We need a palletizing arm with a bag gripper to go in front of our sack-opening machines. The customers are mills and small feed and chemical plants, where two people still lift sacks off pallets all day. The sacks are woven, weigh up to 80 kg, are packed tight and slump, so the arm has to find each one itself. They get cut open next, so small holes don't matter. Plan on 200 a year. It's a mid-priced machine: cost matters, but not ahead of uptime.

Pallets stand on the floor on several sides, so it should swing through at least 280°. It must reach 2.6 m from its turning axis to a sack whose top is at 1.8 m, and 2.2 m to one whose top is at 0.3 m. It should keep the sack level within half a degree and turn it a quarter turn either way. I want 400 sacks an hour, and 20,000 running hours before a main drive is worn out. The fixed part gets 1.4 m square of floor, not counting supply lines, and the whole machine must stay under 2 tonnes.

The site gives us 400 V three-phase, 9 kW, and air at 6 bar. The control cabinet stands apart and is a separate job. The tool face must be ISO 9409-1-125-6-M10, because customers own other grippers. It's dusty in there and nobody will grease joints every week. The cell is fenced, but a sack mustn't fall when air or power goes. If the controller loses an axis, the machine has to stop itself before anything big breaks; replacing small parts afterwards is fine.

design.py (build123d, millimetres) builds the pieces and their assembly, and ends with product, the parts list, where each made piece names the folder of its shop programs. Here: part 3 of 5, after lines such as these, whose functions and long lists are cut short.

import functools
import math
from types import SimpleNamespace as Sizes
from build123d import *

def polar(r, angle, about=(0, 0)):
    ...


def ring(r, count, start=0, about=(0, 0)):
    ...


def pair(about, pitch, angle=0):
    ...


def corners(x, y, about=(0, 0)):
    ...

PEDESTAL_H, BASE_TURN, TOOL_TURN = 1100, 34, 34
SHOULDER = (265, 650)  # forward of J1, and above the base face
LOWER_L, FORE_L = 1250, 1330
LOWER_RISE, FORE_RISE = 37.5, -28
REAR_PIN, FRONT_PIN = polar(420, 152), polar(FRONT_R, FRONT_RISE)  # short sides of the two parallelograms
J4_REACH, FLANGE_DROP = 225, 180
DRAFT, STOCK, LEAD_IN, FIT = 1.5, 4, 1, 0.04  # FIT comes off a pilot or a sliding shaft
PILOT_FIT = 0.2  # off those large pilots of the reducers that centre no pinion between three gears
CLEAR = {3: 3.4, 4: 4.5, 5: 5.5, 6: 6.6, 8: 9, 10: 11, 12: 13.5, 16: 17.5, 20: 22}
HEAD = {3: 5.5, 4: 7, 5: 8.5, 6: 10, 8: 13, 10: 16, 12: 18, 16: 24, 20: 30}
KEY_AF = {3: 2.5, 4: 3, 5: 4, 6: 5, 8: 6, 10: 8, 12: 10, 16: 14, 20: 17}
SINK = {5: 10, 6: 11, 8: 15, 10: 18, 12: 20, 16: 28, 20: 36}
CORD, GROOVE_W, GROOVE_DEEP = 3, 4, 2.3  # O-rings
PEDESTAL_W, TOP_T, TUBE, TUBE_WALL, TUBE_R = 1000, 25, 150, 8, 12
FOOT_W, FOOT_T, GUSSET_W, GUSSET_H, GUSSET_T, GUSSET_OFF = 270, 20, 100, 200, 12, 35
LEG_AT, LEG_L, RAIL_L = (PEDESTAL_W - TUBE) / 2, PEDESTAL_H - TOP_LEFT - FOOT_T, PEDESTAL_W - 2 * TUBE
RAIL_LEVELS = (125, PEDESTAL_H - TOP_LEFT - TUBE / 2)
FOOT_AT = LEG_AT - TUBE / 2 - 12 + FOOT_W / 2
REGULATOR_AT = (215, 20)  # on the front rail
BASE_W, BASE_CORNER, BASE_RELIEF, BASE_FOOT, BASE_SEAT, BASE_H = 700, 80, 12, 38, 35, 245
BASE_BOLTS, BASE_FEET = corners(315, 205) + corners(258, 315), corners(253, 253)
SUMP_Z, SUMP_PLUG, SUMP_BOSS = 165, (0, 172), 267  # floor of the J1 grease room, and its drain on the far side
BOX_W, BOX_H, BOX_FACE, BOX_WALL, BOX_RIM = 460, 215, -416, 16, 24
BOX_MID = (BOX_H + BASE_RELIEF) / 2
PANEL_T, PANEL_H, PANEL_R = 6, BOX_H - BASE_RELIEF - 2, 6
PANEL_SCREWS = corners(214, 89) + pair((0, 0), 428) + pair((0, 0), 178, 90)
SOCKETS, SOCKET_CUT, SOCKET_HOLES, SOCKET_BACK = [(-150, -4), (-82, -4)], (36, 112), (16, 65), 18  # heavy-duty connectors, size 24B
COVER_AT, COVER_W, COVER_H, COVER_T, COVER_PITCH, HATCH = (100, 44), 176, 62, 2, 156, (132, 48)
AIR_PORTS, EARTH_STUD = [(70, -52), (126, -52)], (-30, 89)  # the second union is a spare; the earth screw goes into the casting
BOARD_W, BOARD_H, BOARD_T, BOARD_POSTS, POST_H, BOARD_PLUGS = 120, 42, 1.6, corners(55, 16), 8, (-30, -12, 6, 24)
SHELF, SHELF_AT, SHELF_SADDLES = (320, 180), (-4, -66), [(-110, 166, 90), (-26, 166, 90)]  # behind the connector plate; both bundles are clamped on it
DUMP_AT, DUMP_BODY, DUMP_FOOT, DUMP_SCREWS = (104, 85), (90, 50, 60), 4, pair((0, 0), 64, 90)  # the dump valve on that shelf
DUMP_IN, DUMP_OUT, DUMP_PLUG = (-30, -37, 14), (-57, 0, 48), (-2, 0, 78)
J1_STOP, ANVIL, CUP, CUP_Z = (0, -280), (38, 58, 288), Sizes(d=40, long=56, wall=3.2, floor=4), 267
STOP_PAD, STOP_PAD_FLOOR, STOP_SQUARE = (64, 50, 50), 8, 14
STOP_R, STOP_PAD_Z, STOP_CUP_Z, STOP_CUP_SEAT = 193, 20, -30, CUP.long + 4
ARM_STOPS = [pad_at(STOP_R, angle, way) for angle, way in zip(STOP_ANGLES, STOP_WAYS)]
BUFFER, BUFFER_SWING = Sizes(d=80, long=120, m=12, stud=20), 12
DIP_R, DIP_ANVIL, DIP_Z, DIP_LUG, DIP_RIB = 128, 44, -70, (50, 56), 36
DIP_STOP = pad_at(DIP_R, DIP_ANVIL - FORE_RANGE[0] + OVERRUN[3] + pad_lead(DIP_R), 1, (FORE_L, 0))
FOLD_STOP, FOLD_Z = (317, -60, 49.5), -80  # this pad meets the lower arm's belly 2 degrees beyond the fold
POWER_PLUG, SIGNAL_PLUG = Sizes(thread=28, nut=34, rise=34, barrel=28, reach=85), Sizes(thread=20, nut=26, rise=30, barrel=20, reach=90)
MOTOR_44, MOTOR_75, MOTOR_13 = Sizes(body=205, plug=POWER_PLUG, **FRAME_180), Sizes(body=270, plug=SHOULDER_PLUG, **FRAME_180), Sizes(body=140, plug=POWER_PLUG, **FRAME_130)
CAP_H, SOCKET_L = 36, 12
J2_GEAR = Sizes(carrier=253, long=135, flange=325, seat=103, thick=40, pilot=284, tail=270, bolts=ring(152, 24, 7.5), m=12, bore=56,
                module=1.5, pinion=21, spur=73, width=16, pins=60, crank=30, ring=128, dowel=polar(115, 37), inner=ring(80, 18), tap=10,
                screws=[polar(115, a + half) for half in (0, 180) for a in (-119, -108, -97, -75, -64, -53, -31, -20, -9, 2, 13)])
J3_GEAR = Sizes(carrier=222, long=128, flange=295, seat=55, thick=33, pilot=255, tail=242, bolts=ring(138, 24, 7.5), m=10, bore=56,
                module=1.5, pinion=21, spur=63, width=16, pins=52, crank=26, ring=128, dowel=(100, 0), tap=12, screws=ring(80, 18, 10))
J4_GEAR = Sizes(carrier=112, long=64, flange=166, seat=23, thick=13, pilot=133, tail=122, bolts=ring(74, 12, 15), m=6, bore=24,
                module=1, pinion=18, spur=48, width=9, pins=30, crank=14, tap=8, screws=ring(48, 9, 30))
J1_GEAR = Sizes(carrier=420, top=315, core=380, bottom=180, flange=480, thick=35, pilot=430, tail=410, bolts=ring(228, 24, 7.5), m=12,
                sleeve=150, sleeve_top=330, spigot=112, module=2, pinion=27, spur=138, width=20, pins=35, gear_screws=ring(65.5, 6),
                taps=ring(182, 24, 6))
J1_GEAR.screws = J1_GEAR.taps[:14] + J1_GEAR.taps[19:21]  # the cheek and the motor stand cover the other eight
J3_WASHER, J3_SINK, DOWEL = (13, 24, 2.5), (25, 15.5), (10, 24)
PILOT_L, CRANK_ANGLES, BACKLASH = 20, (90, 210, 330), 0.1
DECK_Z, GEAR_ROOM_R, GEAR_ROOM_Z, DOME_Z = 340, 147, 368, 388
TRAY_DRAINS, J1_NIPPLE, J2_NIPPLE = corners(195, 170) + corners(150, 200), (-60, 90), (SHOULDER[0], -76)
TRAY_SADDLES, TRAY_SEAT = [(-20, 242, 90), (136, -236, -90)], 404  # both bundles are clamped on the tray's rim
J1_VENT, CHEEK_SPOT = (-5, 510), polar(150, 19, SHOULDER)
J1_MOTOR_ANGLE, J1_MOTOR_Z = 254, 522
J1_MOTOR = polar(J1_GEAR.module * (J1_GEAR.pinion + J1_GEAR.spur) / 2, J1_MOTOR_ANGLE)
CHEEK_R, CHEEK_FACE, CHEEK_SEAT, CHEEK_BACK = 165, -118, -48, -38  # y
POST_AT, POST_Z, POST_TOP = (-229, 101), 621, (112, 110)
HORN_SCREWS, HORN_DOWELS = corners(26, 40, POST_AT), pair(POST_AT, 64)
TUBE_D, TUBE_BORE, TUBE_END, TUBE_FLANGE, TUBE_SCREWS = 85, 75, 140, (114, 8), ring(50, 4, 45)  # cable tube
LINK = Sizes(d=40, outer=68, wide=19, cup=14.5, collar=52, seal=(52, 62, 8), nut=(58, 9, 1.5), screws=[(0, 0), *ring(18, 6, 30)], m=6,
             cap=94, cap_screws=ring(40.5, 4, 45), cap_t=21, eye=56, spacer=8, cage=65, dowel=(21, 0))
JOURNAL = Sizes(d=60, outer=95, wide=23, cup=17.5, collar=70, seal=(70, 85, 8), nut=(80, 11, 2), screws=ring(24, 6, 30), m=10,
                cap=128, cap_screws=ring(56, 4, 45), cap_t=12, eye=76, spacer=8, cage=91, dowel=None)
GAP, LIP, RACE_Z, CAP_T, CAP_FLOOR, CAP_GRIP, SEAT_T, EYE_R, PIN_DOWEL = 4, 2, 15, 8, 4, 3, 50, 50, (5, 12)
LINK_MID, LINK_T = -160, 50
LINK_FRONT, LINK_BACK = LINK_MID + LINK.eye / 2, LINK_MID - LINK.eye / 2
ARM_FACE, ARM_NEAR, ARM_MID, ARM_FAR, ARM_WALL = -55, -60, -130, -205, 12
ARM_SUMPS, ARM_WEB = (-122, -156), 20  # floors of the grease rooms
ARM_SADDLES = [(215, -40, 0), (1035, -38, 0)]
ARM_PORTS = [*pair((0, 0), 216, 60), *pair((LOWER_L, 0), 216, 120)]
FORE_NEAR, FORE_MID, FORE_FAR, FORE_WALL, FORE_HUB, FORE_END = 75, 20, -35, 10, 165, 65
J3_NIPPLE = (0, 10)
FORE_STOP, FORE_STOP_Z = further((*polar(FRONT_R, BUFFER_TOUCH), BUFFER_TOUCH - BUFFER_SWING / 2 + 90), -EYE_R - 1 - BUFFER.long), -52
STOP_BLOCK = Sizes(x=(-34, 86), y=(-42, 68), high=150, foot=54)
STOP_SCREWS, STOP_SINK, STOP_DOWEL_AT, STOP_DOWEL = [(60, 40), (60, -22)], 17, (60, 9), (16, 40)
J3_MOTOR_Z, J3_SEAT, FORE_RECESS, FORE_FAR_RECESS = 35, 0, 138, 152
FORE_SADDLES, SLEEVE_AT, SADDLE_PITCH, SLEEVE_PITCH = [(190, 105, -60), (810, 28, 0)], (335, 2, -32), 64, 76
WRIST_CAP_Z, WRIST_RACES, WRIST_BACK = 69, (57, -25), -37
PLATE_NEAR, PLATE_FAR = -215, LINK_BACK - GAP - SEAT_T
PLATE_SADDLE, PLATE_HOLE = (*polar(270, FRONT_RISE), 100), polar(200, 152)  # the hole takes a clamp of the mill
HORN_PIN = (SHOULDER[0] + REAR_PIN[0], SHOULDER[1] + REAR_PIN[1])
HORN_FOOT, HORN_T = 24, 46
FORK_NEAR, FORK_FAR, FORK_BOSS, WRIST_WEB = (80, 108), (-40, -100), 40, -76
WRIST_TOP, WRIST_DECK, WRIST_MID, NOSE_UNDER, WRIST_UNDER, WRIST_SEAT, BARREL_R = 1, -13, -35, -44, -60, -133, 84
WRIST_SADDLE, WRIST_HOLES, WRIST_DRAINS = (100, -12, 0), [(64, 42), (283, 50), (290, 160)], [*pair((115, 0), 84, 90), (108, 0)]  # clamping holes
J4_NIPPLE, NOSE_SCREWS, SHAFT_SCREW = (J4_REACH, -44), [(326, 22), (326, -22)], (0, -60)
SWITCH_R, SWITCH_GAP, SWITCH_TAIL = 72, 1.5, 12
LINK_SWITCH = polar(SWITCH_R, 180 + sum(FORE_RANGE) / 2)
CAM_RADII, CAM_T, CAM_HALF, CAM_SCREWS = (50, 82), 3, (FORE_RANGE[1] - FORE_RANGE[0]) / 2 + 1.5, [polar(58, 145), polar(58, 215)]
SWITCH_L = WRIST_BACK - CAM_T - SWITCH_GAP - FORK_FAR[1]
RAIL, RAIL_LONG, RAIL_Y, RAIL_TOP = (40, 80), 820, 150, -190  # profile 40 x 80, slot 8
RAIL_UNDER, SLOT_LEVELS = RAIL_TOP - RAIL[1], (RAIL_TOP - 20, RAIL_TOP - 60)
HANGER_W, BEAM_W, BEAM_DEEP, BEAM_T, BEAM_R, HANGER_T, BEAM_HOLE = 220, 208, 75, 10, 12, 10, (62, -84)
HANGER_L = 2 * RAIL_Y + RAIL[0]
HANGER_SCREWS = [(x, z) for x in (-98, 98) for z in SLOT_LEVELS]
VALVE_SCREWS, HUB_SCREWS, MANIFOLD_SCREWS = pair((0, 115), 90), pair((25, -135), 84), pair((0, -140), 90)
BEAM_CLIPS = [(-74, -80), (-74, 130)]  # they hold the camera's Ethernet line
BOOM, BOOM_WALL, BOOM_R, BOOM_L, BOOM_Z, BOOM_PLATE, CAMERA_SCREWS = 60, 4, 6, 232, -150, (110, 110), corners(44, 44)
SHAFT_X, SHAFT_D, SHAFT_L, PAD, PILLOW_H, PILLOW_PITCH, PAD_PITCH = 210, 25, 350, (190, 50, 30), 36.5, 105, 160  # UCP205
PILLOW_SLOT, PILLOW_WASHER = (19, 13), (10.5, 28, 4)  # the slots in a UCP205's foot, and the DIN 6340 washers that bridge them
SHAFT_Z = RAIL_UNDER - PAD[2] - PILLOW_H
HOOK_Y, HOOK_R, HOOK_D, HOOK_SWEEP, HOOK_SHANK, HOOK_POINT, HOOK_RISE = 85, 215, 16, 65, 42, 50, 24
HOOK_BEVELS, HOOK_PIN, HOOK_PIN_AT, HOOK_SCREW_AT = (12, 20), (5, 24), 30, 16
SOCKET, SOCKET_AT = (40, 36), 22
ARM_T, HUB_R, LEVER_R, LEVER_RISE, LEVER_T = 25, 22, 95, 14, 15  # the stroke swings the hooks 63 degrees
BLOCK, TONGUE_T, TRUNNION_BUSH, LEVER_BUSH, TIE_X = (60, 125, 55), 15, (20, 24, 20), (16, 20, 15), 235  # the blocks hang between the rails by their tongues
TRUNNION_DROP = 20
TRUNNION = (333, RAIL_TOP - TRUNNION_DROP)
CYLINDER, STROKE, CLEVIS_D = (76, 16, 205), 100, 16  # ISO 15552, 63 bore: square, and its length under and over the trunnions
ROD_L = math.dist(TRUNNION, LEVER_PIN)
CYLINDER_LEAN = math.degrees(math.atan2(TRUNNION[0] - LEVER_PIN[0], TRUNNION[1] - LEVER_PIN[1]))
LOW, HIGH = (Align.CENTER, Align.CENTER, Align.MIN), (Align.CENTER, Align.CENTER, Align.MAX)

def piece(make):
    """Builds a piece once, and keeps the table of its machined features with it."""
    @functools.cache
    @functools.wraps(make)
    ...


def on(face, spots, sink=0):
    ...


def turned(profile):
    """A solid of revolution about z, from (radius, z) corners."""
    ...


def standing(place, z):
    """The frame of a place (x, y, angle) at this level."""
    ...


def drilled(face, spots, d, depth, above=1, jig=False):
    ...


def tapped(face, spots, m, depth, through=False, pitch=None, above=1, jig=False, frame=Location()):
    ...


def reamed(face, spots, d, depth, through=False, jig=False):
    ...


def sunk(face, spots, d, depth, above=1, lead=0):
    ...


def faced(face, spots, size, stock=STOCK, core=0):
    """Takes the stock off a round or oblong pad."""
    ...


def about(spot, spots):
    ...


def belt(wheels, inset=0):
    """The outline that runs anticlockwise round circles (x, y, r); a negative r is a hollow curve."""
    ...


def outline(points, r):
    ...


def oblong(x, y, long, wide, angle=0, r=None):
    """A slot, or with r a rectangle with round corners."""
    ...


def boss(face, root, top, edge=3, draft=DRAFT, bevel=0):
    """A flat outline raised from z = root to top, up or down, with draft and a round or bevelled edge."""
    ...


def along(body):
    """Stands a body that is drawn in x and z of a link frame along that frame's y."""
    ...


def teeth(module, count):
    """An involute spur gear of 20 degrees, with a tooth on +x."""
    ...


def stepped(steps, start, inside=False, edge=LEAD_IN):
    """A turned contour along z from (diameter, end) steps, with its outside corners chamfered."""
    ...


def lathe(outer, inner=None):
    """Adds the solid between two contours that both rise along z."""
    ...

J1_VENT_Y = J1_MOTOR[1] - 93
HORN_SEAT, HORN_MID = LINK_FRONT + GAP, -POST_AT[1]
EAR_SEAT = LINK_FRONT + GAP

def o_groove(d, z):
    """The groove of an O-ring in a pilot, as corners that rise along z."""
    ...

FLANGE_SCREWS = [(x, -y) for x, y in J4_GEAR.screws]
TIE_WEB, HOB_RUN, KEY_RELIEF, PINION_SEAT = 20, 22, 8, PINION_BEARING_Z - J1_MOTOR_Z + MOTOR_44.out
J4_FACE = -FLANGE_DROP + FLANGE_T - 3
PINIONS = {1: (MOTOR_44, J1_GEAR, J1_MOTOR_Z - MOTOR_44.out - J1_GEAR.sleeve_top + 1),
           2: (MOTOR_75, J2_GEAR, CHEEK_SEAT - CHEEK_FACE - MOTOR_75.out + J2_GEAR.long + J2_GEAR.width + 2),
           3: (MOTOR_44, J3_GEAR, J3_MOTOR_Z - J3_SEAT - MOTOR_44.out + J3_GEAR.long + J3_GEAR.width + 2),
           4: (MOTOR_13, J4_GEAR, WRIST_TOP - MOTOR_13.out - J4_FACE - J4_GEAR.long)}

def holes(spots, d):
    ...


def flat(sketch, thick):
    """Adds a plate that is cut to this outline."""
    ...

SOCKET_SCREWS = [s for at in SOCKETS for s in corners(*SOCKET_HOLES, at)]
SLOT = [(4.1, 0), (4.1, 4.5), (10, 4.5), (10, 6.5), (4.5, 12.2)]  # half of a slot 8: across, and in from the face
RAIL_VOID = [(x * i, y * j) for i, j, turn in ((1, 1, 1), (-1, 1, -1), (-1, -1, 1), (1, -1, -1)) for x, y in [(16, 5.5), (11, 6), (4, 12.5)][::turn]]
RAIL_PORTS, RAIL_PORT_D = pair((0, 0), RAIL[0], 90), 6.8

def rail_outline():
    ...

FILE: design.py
@piece
def make_gripper_rail():
    with BuildPart() as rail:
        with BuildSketch(Plane.YZ):
            Polygon(*rail_outline(), align=None)
            Polygon(*RAIL_VOID, align=None, mode=Mode.SUBTRACT)
            holes(RAIL_PORTS, RAIL_PORT_D)
        extrude(amount=RAIL_LONG / 2, both=True)
    return rail.part


@piece
def make_bearing_pad():
    face = ("-Z", -PAD[2])
    with BuildPart() as pad:
        Box(*PAD, align=HIGH)
        drilled(face, pair((0, 0), PAD_PITCH), CLEAR[8], PAD[2])
        sunk(face, pair((0, 0), PAD_PITCH), SINK[8], PAD[2] - 20)
        tapped(face, pair((0, 0), PILLOW_PITCH), 10, PAD[2], through=True)
    return pad.part


BLOCK_SCREWS, BLOCK_FACE = pair((0, RAIL_Y), 32), RAIL_Y + RAIL[0] / 2 - BLOCK[1]


@piece
def make_trunnion_block():
    top = TRUNNION_DROP + TONGUE_T
    with BuildPart() as block:
        with Locations((0, BLOCK_FACE + BLOCK[1] / 2, top)):
            Box(*BLOCK, align=HIGH)
        faced(("-Z", TRUNNION_DROP), [(0, RAIL_Y)], (BLOCK[0] + 2, RAIL[0] + 1), stock=BLOCK[2] - TONGUE_T)
        drilled(("+Z", top), BLOCK_SCREWS, CLEAR[8], TONGUE_T)
        reamed(("-Y", BLOCK_FACE), [(0, 0)], TRUNNION_BUSH[1], TRUNNION_BUSH[2] + 1)
    return block.part


@piece
def make_hook_arm():
    with BuildPart() as arm:
        with BuildSketch(mode=Mode.PRIVATE) as sketch:
            Circle(HUB_R)
            Polygon((0, -18), (HOOK_R, SOCKET_AT - 8), (HOOK_R, SOCKET_AT + 8), (0, 18), align=None)
            with Locations((HOOK_R, SOCKET_AT)):
                RectangleRounded(*SOCKET, 4)
        flat(sketch, ARM_T)
        reamed(("+Z", ARM_T), [(0, 0)], SHAFT_D, ARM_T, through=True, jig=True)
        drilled(("+Y", SOCKET_AT + SOCKET[1] / 2), [(HOOK_R, ARM_T / 2)], HOOK_D + 0.25, SOCKET[1], jig=True)
        drilled(("+Z", ARM_T), [(HOOK_R, HOOK_PIN_AT)], HOOK_PIN[0], ARM_T, jig=True)
        tapped(("+X", HOOK_R + SOCKET[0] / 2), [(HOOK_SCREW_AT, ARM_T / 2)], 8, (SOCKET[0] - HOOK_D) / 2 + 1, through=True, jig=True)
    return arm.part


@piece
def make_hook_lever():
    pin = polar(LEVER_R, LEVER_RISE)
    with BuildPart() as lever:
        with BuildSketch(mode=Mode.PRIVATE) as sketch:
            add(belt([(0, 0, HUB_R), (*pin, 16)]))
        flat(sketch, LEVER_T)
        reamed(("+Z", LEVER_T), [(0, 0)], SHAFT_D, LEVER_T, through=True, jig=True)
        reamed(("+Z", LEVER_T), [pin], LEVER_BUSH[1], LEVER_T, through=True, jig=True)
    return lever.part


HOOK_ROOT = polar(HOOK_SHANK, HOOK_SWEEP, polar(HOOK_R, HOOK_SWEEP - 90, (HOOK_POINT, HOOK_R)))


@piece
def make_hook():
    """From its lancet point at the origin to its shank."""
    side, back = (math.tan(math.radians(a)) for a in HOOK_BEVELS)
    with BuildPart() as hook:
        with BuildLine():
            Line((0, 0), (HOOK_POINT, 0))
            bend = JernArc((HOOK_POINT, 0), (1, 0), HOOK_R, HOOK_SWEEP)
            Line(bend @ 1, HOOK_ROOT)
        with BuildSketch(Plane.YZ):
            Circle(HOOK_D / 2)
        sweep()
        with BuildSketch(Plane.XZ):
            for s in (1, -1):
                Polygon(*[(0, 0), (HOOK_POINT, s * HOOK_POINT * side), (0, s * HOOK_POINT * side)][::s], align=None)
        extrude(amount=HOOK_D, both=True, mode=Mode.SUBTRACT)
        with BuildSketch():
            Polygon((0, HOOK_D / 2 - 1), (0, HOOK_D / 2 - 1 - HOOK_POINT * back), (HOOK_POINT, HOOK_D / 2 - 1 - HOOK_POINT * back), align=None)
        extrude(amount=HOOK_D, both=True, mode=Mode.SUBTRACT)
        with Locations(polar(HOOK_PIN_AT - HOOK_SHANK, HOOK_SWEEP, HOOK_ROOT)):
            Cylinder((HOOK_PIN[0] + 0.1) / 2, 2 * HOOK_D, mode=Mode.SUBTRACT)
    return hook.part


# ======== Bought units ========
def power_socket(motor):
    return Location(Plane((motor.side / 2 + 6, -0.19 * motor.side, motor.body - 42), x_dir=(0, 1, 0), z_dir=(1, 0, 0)))


def signal_socket(motor):
    return Location(Plane((motor.cap / 2, 0, motor.body + CAP_H / 2), x_dir=(0, 1, 0), z_dir=(1, 0, 0)))


def rotor_profile(motor, play):
    r, drum = motor.shaft / 2 + play, 0.28 * motor.side + play
    return [(0, -motor.out), (r, -motor.out), (r, 25 - play), (drum, 25 - play), (drum, motor.body - 60 + play), (r, motor.body - 60 + play), (r, motor.body - 15 + play), (0, motor.body - 15 + play)]


def stator_body(motor):
    with BuildPart() as stator:
        for z0, z1, less in ((0, motor.flange + 14, 0), (motor.flange + 14, motor.body - 72, 4), (motor.body - 72, motor.body, 0)):
            with BuildSketch(Plane.XY.offset(z0)):
                RectangleRounded(motor.side - less, motor.side - less, 10)
            extrude(amount=z1 - z0)
        chamfer(stator.faces().sort_by(Axis.Z)[-1].edges(), 4)
        with BuildSketch(Plane.XY.offset(motor.flange)):
            with Locations([(x * 1.25, y * 1.25) for x, y in motor.bolts]):
                RectangleRounded(0.35 * motor.side, 0.35 * motor.side, 0.1 * motor.side)
        extrude(amount=motor.body, mode=Mode.SUBTRACT)
        add(boss(oblong(0, 0, motor.cap, motor.cap, r=10), motor.body, motor.body + CAP_H, 3, draft=0))
        with Locations((0, 0, motor.body + CAP_H)):
            Cylinder(0.3 * motor.cap, 2, align=LOW)
            with Locations(corners(motor.cap / 2 - 9, motor.cap / 2 - 9)):
                Hole(3.5, 3)  # screws of the encoder's cap
        with Locations((motor.side / 2 - 2, 0, 0.34 * motor.body)):
            Cylinder(6, 5, rotation=(0, 90, 0))  # plug in the thread of the lifting eye
        Cylinder((motor.pilot - FIT) / 2, 5, align=HIGH)
        with Locations(power_socket(motor)):
            Box(motor.plug.thread + 8, motor.plug.thread + 12, 12, align=HIGH)
            Cylinder(motor.plug.thread / 2, SOCKET_L, align=LOW)
        with Locations(signal_socket(motor)):
            Cylinder(SIGNAL_PLUG.thread / 2, SOCKET_L, align=LOW)
        drilled(("+Z", motor.flange), motor.bolts, CLEAR[motor.m], motor.flange)
        add(turned(rotor_profile(motor, 0.04)), mode=Mode.SUBTRACT)
    return stator.part


def key_seat(motor):
    return Location(Plane((motor.shaft / 2 - 0.6 * motor.key[1], 0, 10 + motor.key[2] / 2 - motor.out), x_dir=(0, 0, 1), z_dir=(1, 0, 0)))


def rotor_body(motor):
    with BuildPart() as rotor:
        add(turned(rotor_profile(motor, -0.01)))
        add(key_seat(motor) * make_key(motor.key), mode=Mode.SUBTRACT)
        tapped(("-Z", -motor.out), [(0, 0)], motor.tie, 3 * motor.tie)
    return rotor.part


@functools.cache
def make_key(size):
    with BuildPart() as key:
        with BuildSketch():
            SlotOverall(size[2], size[0])
        extrude(amount=size[1])
    return key.part


def plug_body(plug):
    with BuildPart() as body:
        add(turned([(plug.thread / 2, 1), (plug.nut / 2, 1), (plug.nut / 2, 16), (plug.barrel / 2 - 1, 18), (plug.barrel / 2 - 1, plug.rise), (0, plug.rise), (0, SOCKET_L), (plug.thread / 2, SOCKET_L)]))
        r = plug.barrel / 2
        add(Pos(0, 0, plug.rise) * Rot(0, 90, 0) * turned([(0, -r), (r - 4, -r), (r, 4 - r), (r, plug.reach - 36), (r + 2, plug.reach - 36), (r + 2, plug.reach - 18), (r - 3, plug.reach - 16), (r - 3, plug.reach), (0, plug.reach)]))
    return body.part


def race(r, z0, z1, play):
    """The bearings that hold one part of a unit in another, as a ridge."""
    return [(r + play, z0 - play), (r + 4 + play, z0 - play), (r + 4 + play, z1 + play), (r + play, z1 + play)]


def case_body(g):
    pilot, r, nose = g.pilot - (FIT if g is J4_GEAR else PILOT_FIT), (g.carrier - FIT) / 2, min(12, g.seat - g.thick)
    outer = [(g.tail / 2, -g.long), (g.tail / 2, -g.seat - PILOT_L), (pilot / 2, -g.seat - PILOT_L), *o_groove(pilot, -g.seat - PILOT_L / 2), (pilot / 2, -g.seat),
             (g.flange / 2, -g.seat), (g.flange / 2, g.thick - g.seat), (pilot / 2, g.thick - g.seat), (pilot / 2, -nose)]
    with BuildPart() as case:
        lathe(outer, [(r + 0.04, -g.long), *race(r, 3 - g.seat, g.thick - g.seat - 3, 0.04), (r + 0.04, -nose)])
        drilled(("-Z", -g.seat), g.bolts, CLEAR[g.m], g.thick, above=0)
    return case.part


def crank_r(g):
    return g.module * (g.pinion + g.spur) / 2


def crank_profile(g, play):
    r, long = g.crank / 2 + play, 0.4 * g.long
    return [(0, -1), (r, -1), *race(r - play, 0.3 * long, 0.7 * long, play), (r, long + play), (0, long + play)]


def carrier_body(g):
    r = (g.carrier - FIT) / 2
    with BuildPart() as carrier:
        lathe([(r, -g.long), *race(r, 3 - g.seat, g.thick - g.seat - 3, 0), (r, 0)])
        with Locations((0, 0, -g.long)):
            Cylinder(g.bore / 2, g.long - 12 * (g is J4_GEAR), align=LOW, mode=Mode.SUBTRACT)
        add([Pos(*polar(crank_r(g), a), -g.long) * turned(crank_profile(g, 0.04)) for a in CRANK_ANGLES], mode=Mode.SUBTRACT)
        tapped(("+Z", 0), g.screws, g.tap, 2 * g.tap + 2)
        if g is J2_GEAR:
            tapped(("+Z", 0), g.inner, 12, 26)
        if g is J4_GEAR:
            tapped(("+Z", 0), [(0, 0)], 10, 12, through=True, pitch=1)
        else:
            reamed(("+Z", 0), [g.dowel], DOWEL[0], DOWEL[1] / 2)
    return carrier.part


def crank_body(g):
    with BuildPart() as crank:
        extrude(Pos(0, 0, -1) * teeth(g.module, g.spur), -g.width)
        add(turned(crank_profile(g, 0)))
    return crank.part

@piece
def make_j1_case():
    g, r, pilot = J1_GEAR, J1_GEAR.core / 2, (J1_GEAR.pilot - PILOT_FIT) / 2
    with BuildPart() as case:
        lathe([(g.tail / 2, g.bottom), (g.tail / 2, BASE_H - PILOT_L), (pilot, BASE_H - PILOT_L), *o_groove(2 * pilot, BASE_H - PILOT_L / 2), (pilot, BASE_H),
               (g.flange / 2, BASE_H), (g.flange / 2, BASE_H + g.thick)], [(r + 0.04, g.bottom), *race(r, 200, 265, 0.04), (r + 0.04, BASE_H + g.thick)])
        drilled(("-Z", BASE_H), g.bolts, CLEAR[g.m], g.thick, above=0)
    return case.part


@piece
def make_j1_carrier():
    g, r, under = J1_GEAR, J1_GEAR.core / 2, BASE_H + J1_GEAR.thick + 2
    pilot, bore = (g.carrier - PILOT_FIT) / 2, g.sleeve / 2
    with BuildPart() as carrier:
        lathe([(r, g.bottom), *race(r, 200, 265, 0), (r, under), (pilot, under), *o_groove(2 * pilot, g.top - 9), (pilot, g.top)],
              [(bore + 0.04, g.bottom), *race(bore, 230, 290, 0.04), (bore + 0.04, g.top)])
        tapped(("+Z", g.top), g.taps, 16, 24)
    return carrier.part


@piece
def make_j1_input():
    g, r = J1_GEAR, J1_GEAR.sleeve / 2
    with BuildPart() as sleeve:
        lathe([(r, 200), *race(r, 230, 290, 0), (r, g.sleeve_top), ((g.spigot - FIT) / 2, g.sleeve_top), ((g.spigot - FIT) / 2, g.sleeve_top + 12)], [(48, 200), (48, g.sleeve_top + 12)])
        tapped(("+Z", g.sleeve_top), g.gear_screws, 8, 18)
    return sleeve.part


def ball_rings(bore, outer, wide):
    """The inner ring with its balls, and the outer ring."""
    r = (bore + outer) / 4 - 1
    return (turned([(bore / 2, 0), (r - 2, 0), (r - 2, 3), (r + 4, 3), (r + 4, wide - 3), (r - 2, wide - 3), (r - 2, wide), (bore / 2, wide)]),
            turned([(r + 2, 0), (outer / 2, 0), (outer / 2, wide), (r + 2, wide), (r + 2, wide - 2.96), (r + 4.04, wide - 2.96), (r + 4.04, 2.96), (r + 2, 2.96)]))


def circlip_body(bore, outer, thick):
    with BuildPart() as clip:
        add(ring_body(bore, outer, thick))
        with Locations((outer / 2, 0)):
            Box(outer / 2, 6, 3 * thick, mode=Mode.SUBTRACT)
    return clip.part


def switch_body():
    """z = 0 is the seat of its lock nut, and it senses at its lower end."""
    with BuildPart() as switch:
        add(turned([(0, -SWITCH_L), (6, -SWITCH_L), (6, SWITCH_TAIL), (0, SWITCH_TAIL)]))
        hexagon(17, 0, 4)
    return switch.part


LEAD_CLIP_Z, CAMERA_CLIP_Z = 5, 6.5


def lead_clip_body(d, z, stem):
    with BuildPart() as clip:
        add(turned([(0, -10), (3.5, -10), (stem / 2, -8), (stem / 2, 0), (7, 0), (7, 2), (0, 2)]))
        add(Pos(-3, 0, z) * Rot(0, 90, 0) * ring_body(d + 0.4, d + 3.4, 6))
    return clip.part


def dump_valve_body():
    long, wide, high = DUMP_BODY
    with BuildPart() as valve:
        add([boss(oblong(0, 0, long, wide + 26, r=4), 0, DUMP_FOOT, 0, 0), boss(oblong(0, 0, long, wide, r=4), 0, high, 2, 0)])
        add(boss(oblong(25, 0, 30, 30, r=3), high, high + 34, 2, 0))  # solenoid
        with Locations(DUMP_IN):
            Cylinder(8, 14, rotation=(-90, 0, 0), align=LOW)
        with Locations(DUMP_OUT, DUMP_PLUG):
            Cylinder(8, 14, rotation=(0, 90, 0), align=LOW)
        with Locations((long / 2, 0, high / 2)):
            Cylinder(12, 36, rotation=(0, 90, 0), align=LOW)  # silencer
        drilled(("+Z", DUMP_FOOT), DUMP_SCREWS, CLEAR[5], DUMP_FOOT)
    return valve.part


def buffer_body():
    """z = 0 is the back of its steel base."""
    r = BUFFER.d / 2
    return turned([(0, -BUFFER.stud), (BUFFER.m / 2 - 1, -BUFFER.stud), (BUFFER.m / 2, 1 - BUFFER.stud), (BUFFER.m / 2, 0), (r, 0), (r, BUFFER.long - 4), (r - 4, BUFFER.long), (0, BUFFER.long)])


def cup_body(kit):
    r = kit.outer / 2
    return turned([(r - 5, 0), (r, 0), (r, kit.cup), (r - 2, kit.cup)])


def cone_body(kit):
    """The inner ring with its rollers."""
    r, track = kit.d / 2, lambda z: kit.outer / 2 - 5.04 + 3 * z / kit.cup
    return turned([(r, 0), (r + 5, 0), (r + 5, 1), (track(1), 1), (track(kit.cup - 1), kit.cup - 1), (r + 7, kit.cup), (r + 7, kit.wide), (r, kit.wide)])


def seal_body(bore, outer, wide):
    r = (bore - FIT) / 2
    return turned([(r + 1, 0), (outer / 2, 0), (outer / 2, wide), (outer / 2 - 1.5, wide), (outer / 2 - 1.5, 2), (r + 2, 2), (r + 2, wide - 1), (r, wide - 1), (r, wide - 3), (r + 1, wide - 4)])


def locknut_body(kit):
    outer, wide, _ = kit.nut
    with BuildPart() as nut:
        add(turned([(kit.d / 2, 0), (outer / 2 - 4, 0), (outer / 2, 2.5), (outer / 2, wide), (kit.d / 2, wide)]))
        with PolarLocations(outer / 2, 4):
            Box(5, 6, 2 * wide, mode=Mode.SUBTRACT)
    return nut.part


def hexagon(af, z0, z1, mode=Mode.ADD):
    with BuildSketch(Plane.XY.offset(z0), mode=Mode.PRIVATE) as sketch:
        RegularPolygon(af / 2, 6, major_radius=False)
    extrude(sketch.sketch, z1 - z0, dir=(0, 0, 1), mode=mode)


@functools.cache
def make_screw(m, long):
    """ISO 4762"""
    tip, r = min(0.6, 0.12 * m), HEAD[m] / 2
    with BuildPart() as screw:
        add(turned([(0, -long), (m / 2 - tip, -long), (m / 2, tip - long), (m / 2, 0), (r, 0), (r, 0.9 * m), (r - 0.1 * m, m), (0, m)]))
        hexagon(KEY_AF[m], 0.45 * m, m, Mode.SUBTRACT)
    return screw.part


def set_screw_body(m, long):
    with BuildPart() as screw:
        add(turned([(0, -long), (m / 2 - 0.6, -long), (m / 2, 0.6 - long), (m / 2, 0), (0, 0)]))
        hexagon(m / 2, -m / 2, 0, Mode.SUBTRACT)
    return screw.part


def dowel_body(d, long):
    return turned([(0, 0), *stepped([(d, long)], 0), (0, long)])


def ring_body(bore, outer, long):
    return turned([(bore / 2, 0), (outer / 2, 0), (outer / 2, long), (bore / 2, long)])


def bush_body(bore, outer, long):
    return ring_body(bore + 0.02, outer + 0.05, long)


def grommet_body(hole, sheet):
    r = hole / 2
    return turned([(r - 3, -sheet - 2), (r, -sheet - 2), (r + 1, -sheet), (r, -sheet), (r, 0), (r + 3, 0), (r + 3, 2), (r - 3, 2)])


def lug_body():
    with BuildPart() as lug:
        with BuildSketch():
            Circle(6)
            Rectangle(9, 20, align=(Align.CENTER, Align.MAX))
            Circle(3.2, mode=Mode.SUBTRACT)
        extrude(amount=1.5)
        with Locations((0, -22, 4.5)):
            Cylinder(4.4, 12, rotation=(90, 0, 0))
    return lug.part


def o_ring(bore, cord=CORD):
    return Solid.make_torus((bore + cord) / 2, cord / 2)


def fitting_body(m, long, af, neck, high, bore=0):
    """A nipple, plug or union: a thread, a hexagon and a neck."""
    with BuildPart() as fitting:
        add(turned([(bore / 2, -long), (m / 2, -long), (m / 2, 1), (neck / 2, 1), (neck / 2, high - 1), (neck / 2 - 1, high), (bore / 2, high)]))
        hexagon(af, 0, 5)
        if bore:
            Cylinder(bore / 2, 12, mode=Mode.SUBTRACT)
    return fitting.part


def anchor_body():
    """What stands above the floor: stud, washer and nut."""
    with BuildPart() as anchor:
        add(turned([(0, -FOOT_T), (10, -FOOT_T), (10, 0), (18, 0), (18, 3), (10, 3), (10, 34), (0, 34)]))
        hexagon(30, 3, 21)
    return anchor.part


def socket_body():
    with BuildPart() as socket:
        add(boss(oblong(0, 0, 43, 140, r=4), 0, 4, 0, 0))
        add(boss(oblong(0, 0, 43, 120, r=4), 4, 28, 0, 0))
        Box(34, 104, SOCKET_BACK, align=HIGH)
        with Locations((0, 0, 28)):
            Box(33, 100, 14, align=HIGH, mode=Mode.SUBTRACT)
        drilled(("+Z", 4), corners(*SOCKET_HOLES), CLEAR[4], 4)
    return socket.part


def hood_body():
    with BuildPart() as hood:
        add(boss(oblong(0, 0, 43, 120, r=4), 28, 80, 3, 1))
        with Locations((0, 0, 28)):
            Box(32.8, 99.8, 13, align=HIGH)
        add(turned([(0, 79), (19, 79), (19, 94), (17, 102), (0, 102)]))
        with Locations([(0, y, 36) for y in (-40, 40)]):
            Cylinder(4, 51, rotation=(0, 90, 0))
        for s in (1, -1):  # locking levers, shut
            with BuildSketch(Plane.YZ.offset(22), Plane.YZ.offset(-24)):
                Polygon(*[(s * y, z) for y, z in ((22, 10), (40, 10), (70, 34), (70, 46), (32, 43))][::s], align=None)
            extrude(amount=2)
            with Locations((0, s * 68, 40)):
                Box(46, 4, 10)
    return hood.part


def saddle_body(r):
    """A steel strap, with the rubber insert that grips a bundle."""
    with BuildPart() as saddle:
        with BuildSketch(Plane.YZ):
            SlotOverall(4 * r + 4, 2 * r + 4, rotation=90)
            Rectangle(SADDLE_PITCH + 18, 4)
            Rectangle(100, 50, align=(Align.CENTER, Align.MAX), mode=Mode.SUBTRACT)
            holes([(0, r)], 2 * r - 2.5)
        extrude(amount=10, both=True)
        drilled(("+Z", 2), pair((0, 0), SADDLE_PITCH, 90), CLEAR[6], 2)
    return saddle.part


SLEEVE_Z = 31


def guard_body():
    with BuildPart() as guard:
        Box(24, SLEEVE_PITCH + 16, 3, align=LOW)
        bands = [p for x in (-38, 38) for p in ((29, x - 4), (30.5, x - 4), (30.5, x + 4), (29, x + 4))]
        add(Pos(0, 0, SLEEVE_Z) * Rot(0, 90, 0) * turned([(23, -68), (26, -68), (29, -60), *bands, (29, 60), (26, 68), (23, 68)]))
        drilled(("+Z", 3), pair((0, 0), SLEEVE_PITCH, 90), CLEAR[6], 3)
    return guard.part


AIR_OUT, AIR_Y, AIR_ENDS, AIR_INLET = 55, -60, (-170, 265), 205
KNOB_PLAY = 0.3  # round the neck and the bead that keep the knob on


@piece
def make_regulator():
    """z = 0 is the rail's face, and y is up."""
    with BuildPart() as regulator:
        Box(116, 30, 3, align=LOW)
        with Locations((0, -16, 0)):
            Box(60, 4, AIR_OUT + 30, align=LOW)
        with Locations((0, AIR_Y + 2, AIR_OUT)):
            Box(70, 80, 70)
        add(Pos(0, 0, AIR_OUT) * along(turned([(0, -262), (10, -262), (12, -252), (26, -246), (26, -172), (33, -168), (33, -90), (0, -90)])))
        ends = [(0, AIR_ENDS[0]), (8, AIR_ENDS[0]), (8, -150), (15, -148), (15, -112), (11, -110), (11, -66), (16, -64), (16, 64), (11, 66), (11, 150), (16, 152), (16, 225), (9, 228), (9, AIR_ENDS[1]), (0, AIR_ENDS[1])]
        add(Pos(0, AIR_Y, AIR_OUT) * Rot(0, 90, 0) * turned(ends))
        with Locations([(x, -210, z) for x, z in ring(27, 6, 30, (0, AIR_OUT))]):
            Cylinder(5, 56, rotation=(90, 0, 0), mode=Mode.SUBTRACT)  # windows of the bowl's guard
        for x in (-146, -62, 44, 132):
            add(Pos(x, AIR_Y, AIR_OUT) * Rot(0, 90, 0) * boss(outline(ring(20, 6), 0), 0, 18, 0, 0))  # union nuts
        with Locations((188, AIR_Y + 6, AIR_OUT + 19)):
            Box(56, 12, 12)
        add(Pos(AIR_INLET, AIR_Y, AIR_OUT) * along(Solid.make_cylinder(9, 30)))
        add(Pos(0, -14, AIR_OUT) * along(turned([(0, 0), (12, 0), *race(12, 16, 22, 0), (12, 30), (0, 30)]) + boss(outline(ring(9, 6), 0), 30, 38, 0, 0)))
        drilled(("+Z", 3), pair((0, 0), 96), CLEAR[6], 3)
        tapped(("+Z", AIR_OUT + 35), [(0, AIR_Y)], 10, 12, pitch=1)
    return regulator.part


def knob_body():
    with BuildPart() as knob:
        add(turned([(0, 31), (12 + KNOB_PLAY, 31), *race(12, 16, 22, KNOB_PLAY)[::-1], (12 + KNOB_PLAY, 0), (30, 0), (30, 12), (24, 16), (23, 74), (20, 77), (0, 77)]))
        with Locations([(x, y, 24) for x, y in ring(25, 12, 15)]):
            Cylinder(3, 60, align=LOW, mode=Mode.SUBTRACT)
        add(boss(outline(ring(9.04, 6), 0), 30, 39, 0, 0), mode=Mode.SUBTRACT)  # pushed down, it locks on the stem
    return along(knob.part)


def box_body(size, spots, m, at=(0, 0), deep=0):
    """A block that stands on z = 0, with holes through it, or with tapped ones of that depth under it."""
    with BuildPart() as block:
        add(boss(oblong(*at, *size[:2], r=4), 0, size[2], 2, 0))
        tapped(("-Z", 0), spots, m, deep) if deep else drilled(("+Z", size[2]), spots, CLEAR[m], size[2])
    return block.part


@piece
def make_camera():
    with BuildPart() as camera:
        add(box_body((120, 128, 188), CAMERA_SCREWS, 6, (0, 8), 12))
        with Locations([(0, 72, z) for z in (45, 143)]):
            Cylinder(18, 8, rotation=(90, 0, 0), mode=Mode.SUBTRACT)
        with Locations((-60, -15, 110), (60, -15, 110)):
            Box(4, 36, 44, mode=Mode.SUBTRACT)
    return camera.part


def slot_nut_body():
    with BuildPart() as nut:
        with BuildSketch(Plane.YZ):
            half = [(3.9, -1.2), (3.9, -4.5), (6.7, -4.5), (6.7, -8.5), (5.2, -10.5)]
            Polygon(*[(-y, z) for y, z in half], *half[::-1], align=None)
        extrude(amount=11, both=True)
        Cylinder(4, 30, mode=Mode.SUBTRACT)
    return nut.part


TIE_Z = 17


def tie_body():
    """A block that sits in a slot 8, with the cable tie that is drawn through it."""
    with BuildPart() as tie:
        Box(20, 20, 6, align=LOW)
        Box(12, 8, SLOT[1][1], align=HIGH)
        with Locations((0, 0, -SLOT[1][1])):
            Box(12, 14, 1.8, align=HIGH)
        add(Pos(-2.5, 0, TIE_Z) * Rot(0, 90, 0) * ring_body(21, 24, 5))
    return tie.part


def pillow_body():
    """Hangs by its foot, at y = PILLOW_H."""
    with BuildPart() as pillow:
        with BuildSketch():
            Circle(34.5)
            Polygon((-29, 0), (29, 0), (39, PILLOW_H - 2), (-39, PILLOW_H - 2), align=None)
        extrude(amount=10, both=True)
        with Locations((0, PILLOW_H - PILLOW_FOOT / 2)):
            Box(140, PILLOW_FOOT, 38)
        Cylinder(INSERT_R + 1, 40, mode=Mode.SUBTRACT)
        Cylinder(26.04, 17.08, mode=Mode.SUBTRACT)
        with BuildSketch(Plane.XZ.offset(-PILLOW_H)):
            with Locations(pair((0, 0), PILLOW_PITCH)):
                SlotOverall(*PILLOW_SLOT)
        extrude(amount=PILLOW_FOOT, mode=Mode.SUBTRACT)
    return pillow.part


PILLOW_FOOT, INSERT_R, INSERT_SCREW = 16, 18.5, 14.8


@piece
def make_insert():
    with BuildPart() as insert:
        add(turned([(SHAFT_D / 2, -14.3), (INSERT_R, -14.3), (INSERT_R, -8.5), (26, -8.5), (26, 8.5), (INSERT_R, 8.5), (INSERT_R, 19.8), (SHAFT_D / 2, 19.8)]))
        tapped(("-Y", -INSERT_R), [(0, INSERT_SCREW)], 6, INSERT_R - SHAFT_D / 2, through=True)
    return insert.part


PISTON_TOP, PORTS, TIE_RODS, REED_Z = CYLINDER[2] - 30, (2, CYLINDER[2] - 14), corners(28, 28), 155


def barrel_body():
    side, under, over = CYLINDER
    with BuildPart() as barrel:
        for z0, z1 in ((-under, under), (PISTON_TOP, over)):
            add(boss(oblong(0, 0, side + 2, side + 2, r=10), z0, z1, 0, 0))
        Cylinder(34.5, PISTON_TOP, align=LOW)
        with Locations(TIE_RODS):
            Cylinder(4, PISTON_TOP, align=LOW)
        with Locations([(-36, 0, REED_Z - z) for z in (0, STROKE)]):
            Box(8, 10, 28)  # reed switches
        with Locations([(0, s * (side / 2 + 1), PORTS[1]) for s in (1, -1)]):
            Cylinder(5, 6, rotation=(90, 0, 0), mode=Mode.SUBTRACT)  # cushioning screw and plug
        Cylinder(14, 2 * BLOCK_FACE - 0.4, rotation=(90, 0, 0))
        Cylinder((TRUNNION_BUSH[0] - FIT) / 2, 2 * (BLOCK_FACE + TRUNNION_BUSH[2]), rotation=(90, 0, 0))
        with Locations([(side / 2 + 6, 0, z) for z in PORTS]):
            Cylinder(8, 20, rotation=(0, 90, 0))
        with Locations([(x, y, over) for x, y in TIE_RODS]):
            Hole(6, 5)
        add(turned([(0, -under), (10.04, -under), (10.04, PISTON_TOP - 30 - STROKE), (31.5, PISTON_TOP - 30 - STROKE), (31.5, PISTON_TOP), (0, PISTON_TOP)]), mode=Mode.SUBTRACT)
    return barrel.part


def piston_body():
    with BuildPart() as piston:
        add(turned([(0, 45 - ROD_L), (10, 45 - ROD_L), (10, PISTON_TOP - 30), (31.46, PISTON_TOP - 30), (31.46, PISTON_TOP), (0, PISTON_TOP)]))
        with Locations((0, 0, -ROD_L - 19)):
            Box(32, 32, 83, align=LOW)
            Box(34, 16, 53, align=LOW, mode=Mode.SUBTRACT)
        hexagon(24, 64 - ROD_L, 72 - ROD_L)
        drilled(("+Y", 16), [(0, -ROD_L)], CLEVIS_D, 32)
    return piston.part


CLIP_D, CLIP_T, CLIP_Z = 12, 1.3, -33.6  # DIN 6799


def clevis_pin_body():
    r, groove = (CLEVIS_D - FIT) / 2, [(CLIP_D / 2, CLIP_Z), (CLIP_D / 2, CLIP_Z + CLIP_T + 0.05)]
    return turned([(0, -37), (r - 1, -37), (r, -36), (r, CLIP_Z), *groove, (r, groove[1][1]), (r, 0), (11, 0), (11, 3), (0, 3)])


def clip_body():
    with BuildPart() as clip:
        with BuildSketch():
            Circle(11.5)
            Circle(CLIP_D / 2, mode=Mode.SUBTRACT)
            Polygon((0, -5.2), (12, -5.2), (12, 5.2), (0, 5.2), align=None, mode=Mode.SUBTRACT)
        extrude(amount=CLIP_T)
    return clip.part


def featured(make, *sizes):
    """A bought unit with the table of its tapped holes."""
    return piece(lambda: make(*sizes))()


# ======== Where things stand ========
def link_frame(x, z, rise=0):
    return Location(Plane((x, 0, z), x_dir=(polar(1, rise)[0], 0, polar(1, rise)[1]), z_dir=(0, -1, 0)))


def turn(angle):
    return Rot(0, 0, angle)


def first(face, spot=(0, 0), sink=0):
    return on(face, [spot], sink)[0]


def within(frame, places):
    return [frame * place for place in places]


J2_AT = (SHOULDER[0], PEDESTAL_H + SHOULDER[1])
J3_AT = polar(LOWER_L, LOWER_RISE, J2_AT)
WRIST_AT = polar(FORE_L, FORE_RISE, J3_AT)
FLIP = Rot(180, 0, 0)
FLOOR, TURRET = turn(BASE_TURN), Pos(0, 0, PEDESTAL_H)
BASE = TURRET * FLOOR
CHEEK, LOWER, HORN = link_frame(*J2_AT), link_frame(*J2_AT, LOWER_RISE), link_frame(0, PEDESTAL_H)
FORE, PLATE, WRIST = link_frame(*J3_AT, FORE_RISE), link_frame(*J3_AT), link_frame(*WRIST_AT)
REAR, FRONT = link_frame(*about(J2_AT, [REAR_PIN])[0], LOWER_RISE), link_frame(*about(J3_AT, [FRONT_PIN])[0], FORE_RISE)
J4 = Pos(WRIST_AT[0] + J4_REACH, 0, WRIST_AT[1])
TOOL = J4 * Pos(0, 0, -FLANGE_DROP) * turn(TOOL_TURN)

# Pedestal and base
QUARTERS = [FLOOR * turn(90 * k) for k in range(4)]
FEET = [q * Pos(FOOT_AT, FOOT_AT) for q in QUARTERS]
RAILS = [q * Pos(0, -LEG_AT, z) for z in RAIL_LEVELS[::-1] for q in QUARTERS]
GUSSETS = [q * Pos(PEDESTAL_W / 2, s * (PEDESTAL_W / 2 - GUSSET_OFF) + GUSSET_T / 2, FOOT_T) * Rot(90, 0, 0) for q in QUARTERS for s in (1, -1)]
REGULATOR = RAILS[0] * first(("-Y", -TUBE / 2), REGULATOR_AT)
PANEL = BASE * first(("-Y", BOX_FACE), (0, BOX_MID))
COVER, EARTH = PANEL * Pos(*COVER_AT, PANEL_T), PANEL * Pos(*EARTH_STUD, PANEL_T)
BOARD = COVER * Pos(0, 0, COVER_T - POST_H) * FLIP
SHELF_TOP = BASE * Pos(SHELF_AT[0], BOX_FACE, BOX_MID + SHELF_AT[1])
DUMP = SHELF_TOP * Pos(*DUMP_AT)

# Stops: the cups of J1 and J2; the pads of J2, of the fold and at the wrist
CUPS = ([BASE * first((side + "X", s * ANVIL[0] / 2), (J1_STOP[1], CUP_Z)) for side, s in (("+", 1), ("-", -1))]
        + [LOWER * standing(stop, STOP_CUP_Z) * first(("-X", STOP_CUP_SEAT)) for stop in ARM_STOPS])
PADS = [*(LOWER * standing(stop, STOP_PAD_Z) for stop in ARM_STOPS), FORE * standing(FOLD_STOP, FOLD_Z), FORE * standing(DIP_STOP, DIP_Z)]
STOP_SEAT = FORE * standing(FORE_STOP, FORE_STOP_Z)
BUFFER_SEAT = STOP_SEAT * first(("+X", 0), (0, LINK_MID - FORE_STOP_Z))

# Drives: motor flanges, reducers, and the rotors with a tooth toward their first mate
MOTORS = {1: TURRET * Pos(*J1_MOTOR, J1_MOTOR_Z) * turn(-90), 2: CHEEK * Pos(0, 0, -CHEEK_FACE) * turn(180),
          3: FORE * Pos(0, 0, J3_MOTOR_Z), 4: J4 * Pos(0, 0, WRIST_TOP) * turn(-90)}
REDUCERS = {2: CHEEK * Pos(0, 0, -CHEEK_SEAT), 3: FORE * Pos(0, 0, J3_SEAT), 4: J4 * Pos(0, 0, J4_FACE) * turn(TOOL_TURN) * FLIP}
CASES = {2: LOWER * Pos(0, 0, -CHEEK_SEAT), 3: LOWER * Pos(LOWER_L, 0, J3_SEAT), 4: J4 * Pos(0, 0, J4_FACE) * FLIP}
ROTORS = {1: MOTORS[1] * turn(J1_MOTOR_ANGLE + 270), 2: MOTORS[2] * turn(CRANK_ANGLES[0] - 180), 3: MOTORS[3] * turn(CRANK_ANGLES[0]), 4: MOTORS[4] * turn(90 + TOOL_TURN - CRANK_ANGLES[0])}
CRANKS = {j: [REDUCERS[j] * Pos(*polar(crank_r(g), a), -g.long) * turn(a + 180 + 180 / g.spur) for a in CRANK_ANGLES] for j, (_, g, _) in PINIONS.items() if j > 1}
J1_INPUT = TURRET * turn(J1_MOTOR_ANGLE + 180 / J1_GEAR.spur)
SHAFT_ENDS = {j: ROTORS[j] * Pos(0, 0, -motor.out) for j, (motor, _, _) in PINIONS.items()}
PINION_RACE = SHAFT_ENDS[1] * Pos(0, 0, PINION_SEAT)
POWER_PLUGS = {j: MOTORS[j] * power_socket(motor) * turn(-25 * (j == 1)) for j, (motor, _, _) in PINIONS.items()}
SIGNAL_PLUGS = {j: MOTORS[j] * signal_socket(motor) for j, (motor, _, _) in PINIONS.items()}

# Pivots: each pin's seat, and the capped face of the eye that runs on it. Horn, rear and front of the elbow plate, wrist.
PIVOTS = [HORN * first(("-Z", HORN_SEAT), HORN_PIN), PLATE * Pos(*REAR_PIN, LINK_BACK - GAP), PLATE * Pos(*FRONT_PIN, LINK_BACK - GAP), FRONT * Pos(FORE_L, 0, LINK_FRONT)]
EYES = [REAR * first(("-Z", LINK_BACK)), REAR * Pos(LOWER_L, 0, LINK_FRONT), FRONT * Pos(0, 0, LINK_FRONT), WRIST * Pos(*FRONT_PIN, EAR_SEAT + LINK.eye)]
ELBOW_SEAT = LOWER * first(("-Z", ARM_FAR - 1), (LOWER_L, 0))
ELBOW_EYE, WRIST_EYE = PLATE * first(("-Z", ARM_FAR - 1 - GAP - JOURNAL.eye)), FORE * Pos(FORE_L, 0, WRIST_CAP_Z)
LINK_SPACERS = [p * Pos(0, 0, RACE_Z + LINK.wide) for p in PIVOTS]
LINK_RACES = [p * q for p in LINK_SPACERS for q in (FLIP, Pos(0, 0, LINK.spacer))]
CUP_SPACER, WRIST_SPACER = ELBOW_SEAT * Pos(0, 0, RACE_Z + JOURNAL.wide), WRIST * Pos(0, 0, WRIST_RACES[1] + JOURNAL.wide)
BIG_RACES = [CUP_SPACER * FLIP, CUP_SPACER * Pos(0, 0, JOURNAL.spacer), WRIST_SPACER * FLIP, WRIST * Pos(0, 0, WRIST_RACES[0] - JOURNAL.wide)]
BIG_SEALS = [ELBOW_SEAT * Pos(0, 0, GAP + LIP), WRIST * Pos(0, 0, WRIST_BACK + LIP), WRIST_EYE * Pos(0, 0, CAP_T - LIP) * FLIP]
SWITCH, CAM = WRIST * first(("-Z", FORK_FAR[1]), LINK_SWITCH), FORE * Pos(FORE_L, 0, WRIST_BACK - CAM_T)
LEAD_CLIPS = within(WRIST, on(("-Z", FORK_FAR[1]), WRIST_HOLES[:2]))

# Each reducer is flushed through: its nipple is on one side of it, and its drains are on the other
NIPPLES = [TURRET * Pos(*J1_NIPPLE, DOME_Z - 2), TURRET * Pos(*J2_NIPPLE, SHOULDER[1] + CHEEK_R), FORE * first(("-X", -FORE_HUB), J3_NIPPLE), WRIST * Pos(*J4_NIPPLE, 90)]
DRAINS = [BASE * first(("+Y", SUMP_BOSS), SUMP_PLUG), TURRET * first(("-Y", J1_VENT_Y), J1_VENT),
          *(LOWER * first(("-Z", ARM_SUMPS[k // 2] - ARM_WEB), s) for k, s in enumerate(ARM_PORTS)), REDUCERS[4]]

# Cable clamps. The trunk's last two, and both of the motor leads, are those on each side of J1.
J1_SADDLES = [SHELF_TOP * Pos(x, y) * turn(a) for x, y, a in SHELF_SADDLES] + [TURRET * Pos(x, y, TRAY_SEAT) * turn(a) for x, y, a in TRAY_SADDLES]
SADDLES = ([LOWER * first(("-Z", ARM_FAR), at) for at in ARM_SADDLES] + [PLATE * first(("-Z", PLATE_FAR), PLATE_SADDLE) * turn(-PLATE_SADDLE[2])]
           + [FORE * Pos(*at[:2], FORE_NEAR) * turn(at[2]) for at in FORE_SADDLES] + [WRIST * Pos(*WRIST_SADDLE[:2], FORK_NEAR[1])] + J1_SADDLES[::2])
LEAD_SADDLES = J1_SADDLES[1::2]
GUARD = FORE * Pos(*SLEEVE_AT[:2], FORE_NEAR) * turn(SLEEVE_AT[2])
NOSE = J4 * Pos(-J4_REACH, 0, WRIST_TOP)

# Gripper: its two ends and its two sides are alike
HALVES = [TOOL, TOOL * turn(180)]
HANGERS = [h * first(("-Y", -HANGER_L / 2)) for h in HALVES]
BOOM_END = TOOL * first(("+Y", HANGER_L / 2 + HANGER_T + BOOM_L), (0, BOOM_Z))
VALVE, MANIFOLD = TOOL * Pos(0, VALVE_SCREWS[0][1], -BEAM_T) * FLIP, TOOL * first(("-Y", HANGER_L / 2))
BEARING_PADS = [h * Pos(SHAFT_X, y, RAIL_UNDER) for h in HALVES for y in (-RAIL_Y, RAIL_Y)]
SHAFTS = [h * Pos(SHAFT_X, 0, SHAFT_Z) * Rot(90, 0, 0) for h in HALVES]
PILLOWS = [s * Rot(0, a, 0) * Pos(0, 0, RAIL_Y) for s in SHAFTS for a in (0, 180)]
HOOK_ARMS = [s * Pos(0, 0, z) * turn(HOOK_RISE) for s in SHAFTS for z in (HOOK_Y, -HOOK_Y)]
CABLE_TIES = [TOOL * Pos(x, RAIL_Y, RAIL_TOP) for x in (TIE_X, -TIE_X)]
CAMERA_CLIPS = [TOOL * Pos(*at) * turn(90) for at in BEAM_CLIPS]
BLOCKS = [h * Pos(TRUNNION[0], 0, TRUNNION[1]) * turn(a) for h in HALVES for a in (0, 180)]
CYLINDERS = [h * Pos(TRUNNION[0], 0, TRUNNION[1]) * Rot(0, CYLINDER_LEAN, 0) for h in HALVES]
CLEVISES = [c * first(("-Y", -16), (0, -ROD_L)) for c in CYLINDERS]
SLOT_NUTS = ([p for h in HANGERS for p in within(h, on(("+Z", 0), HANGER_SCREWS))] + [p for b in BEARING_PADS for p in within(b, on(("-Z", 0), pair((0, 0), PAD_PITCH)))]
             + [p for b in BLOCKS for p in within(b, on(("+Z", TRUNNION_DROP), BLOCK_SCREWS))])


def heads(frames, face, spots, sink=0):
    return [p for f in (frames if isinstance(frames, list) else [frames]) for p in within(f, on(face, spots, sink))]


# Socket cap screws: thread, length, and where the heads bear. Class 12.9 at the reducers, horn, pins and stops; 8.8 or A2-70 elsewhere.
# All but the earth and board screws are set with medium thread locker
SCREWS = {
    "Base screw": (20, 55, heads(BASE, ("+Z", BASE_SEAT), BASE_BOLTS)),
    "Regulator screw": (6, 12, heads(REGULATOR, ("+Z", 3), pair((0, 0), 96))),
    "Panel screw": (6, 16, heads(PANEL, ("+Z", PANEL_T), PANEL_SCREWS)),
    "Earth screw": (6, 16, heads(EARTH, ("+Z", 2.5), [(0, 0)])),
    "Socket screw": (4, 10, heads(PANEL, ("+Z", PANEL_T + 4), SOCKET_SCREWS)),
    "Cover screw": (5, 8, heads(COVER, ("+Z", COVER_T), pair((0, 0), COVER_PITCH))),
    "Board screw": (3, 6, heads(BOARD, ("+Z", BOARD_T), BOARD_POSTS)),
    "Dump valve screw": (5, 10, heads(DUMP, ("+Z", DUMP_FOOT), DUMP_SCREWS)),
    "Stop screw": (16, 65, heads(STOP_SEAT, ("-Z", -STOP_BLOCK.foot), STOP_SCREWS, STOP_SINK)),
    "Pad screw": (8, 20, heads(PADS, ("-X", STOP_PAD[0] - STOP_PAD_FLOOR), [(0, 0)])),
    "Cam screw": (5, 12, heads(CAM, ("-Z", 0), CAM_SCREWS)),
    "Cup screw": (8, 20, heads(CUPS, ("+Z", CUP.floor), [(0, 0)])),
    "J1 case screw": (12, 55, heads(BASE, ("+Z", BASE_H + J1_GEAR.thick), J1_GEAR.bolts)),
    "Centre gear screw": (8, 35, heads(J1_INPUT, ("+Z", J1_GEAR.sleeve_top + J1_GEAR.width), J1_GEAR.gear_screws)),
    "Turret screw": (16, 45, heads(TURRET, ("+Z", DECK_Z), J1_GEAR.screws)),
    "Tube screw": (6, 16, heads(TURRET, ("+Z", DOME_Z + TUBE_FLANGE[1]), TUBE_SCREWS)),

    "Horn screw": (12, 45, heads(TURRET, ("+Z", POST_Z + HORN_FOOT), HORN_SCREWS)),
    "Motor screw": (12, 40, heads([MOTORS[j] for j in (1, 2, 3)], ("+Z", MOTOR_44.flange), MOTOR_44.bolts)),
    "J4 motor screw": (8, 25, heads(MOTORS[4], ("+Z", MOTOR_13.flange), MOTOR_13.bolts)),
    "Pinion screw": (8, 40, heads([SHAFT_ENDS[j] for j in (1, 2, 3)], ("-Z", -TIE_WEB), [(0, 0)])),
    "J4 pinion screw": (5, 50, heads(SHAFT_ENDS[4], ("-Z", -PINIONS[4][2]), [(0, 0)])),
    "J2 case screw": (12, 60, heads(CASES[2], ("+Z", J2_GEAR.thick - J2_GEAR.seat), J2_GEAR.bolts)),
    "J2 carrier screw": (10, 70, heads(CHEEK, ("+Z", -CHEEK_FACE), J2_GEAR.screws, 16)),
    "J2 inner screw": (12, 70, heads(CHEEK, ("+Z", -CHEEK_FACE), J2_GEAR.inner, 18)),
    "J3 case screw": (10, 50, heads(CASES[3], ("+Z", J3_GEAR.thick - J3_GEAR.seat), J3_GEAR.bolts)),
    "J3 carrier screw": (12, 40, heads(FORE, ("+Z", J3_MOTOR_Z), J3_GEAR.screws, J3_SINK[1] - J3_WASHER[2])),
    "J4 case screw": (6, 25, heads(CASES[4], ("+Z", J4_GEAR.thick - J4_GEAR.seat), J4_GEAR.bolts)),
    "Flange screw": (8, 30, heads(TOOL, ("-Z", 0), FLANGE_SCREWS, 9)),
    "Pin screw": (6, 35, heads(PIVOTS, ("-Z", 7 - SEAT_T), LINK.screws)),
    "Journal screw": (10, 40, heads(ELBOW_SEAT, ("-Z", 11 - SEAT_T), JOURNAL.screws)),
    "Cap screw": (5, 12, heads(EYES, ("+Z", CAP_GRIP), LINK.cap_screws) + heads([ELBOW_EYE, WRIST_EYE], ("+Z", CAP_GRIP), JOURNAL.cap_screws)),
    "Saddle screw": (6, 12, heads(SADDLES + LEAD_SADDLES, ("+Z", 2), pair((0, 0), SADDLE_PITCH, 90)) + heads(GUARD, ("+Z", 3), pair((0, 0), SLEEVE_PITCH, 90))),
    "Nose screw": (6, 45, heads(NOSE, ("+Z", 34), NOSE_SCREWS)),
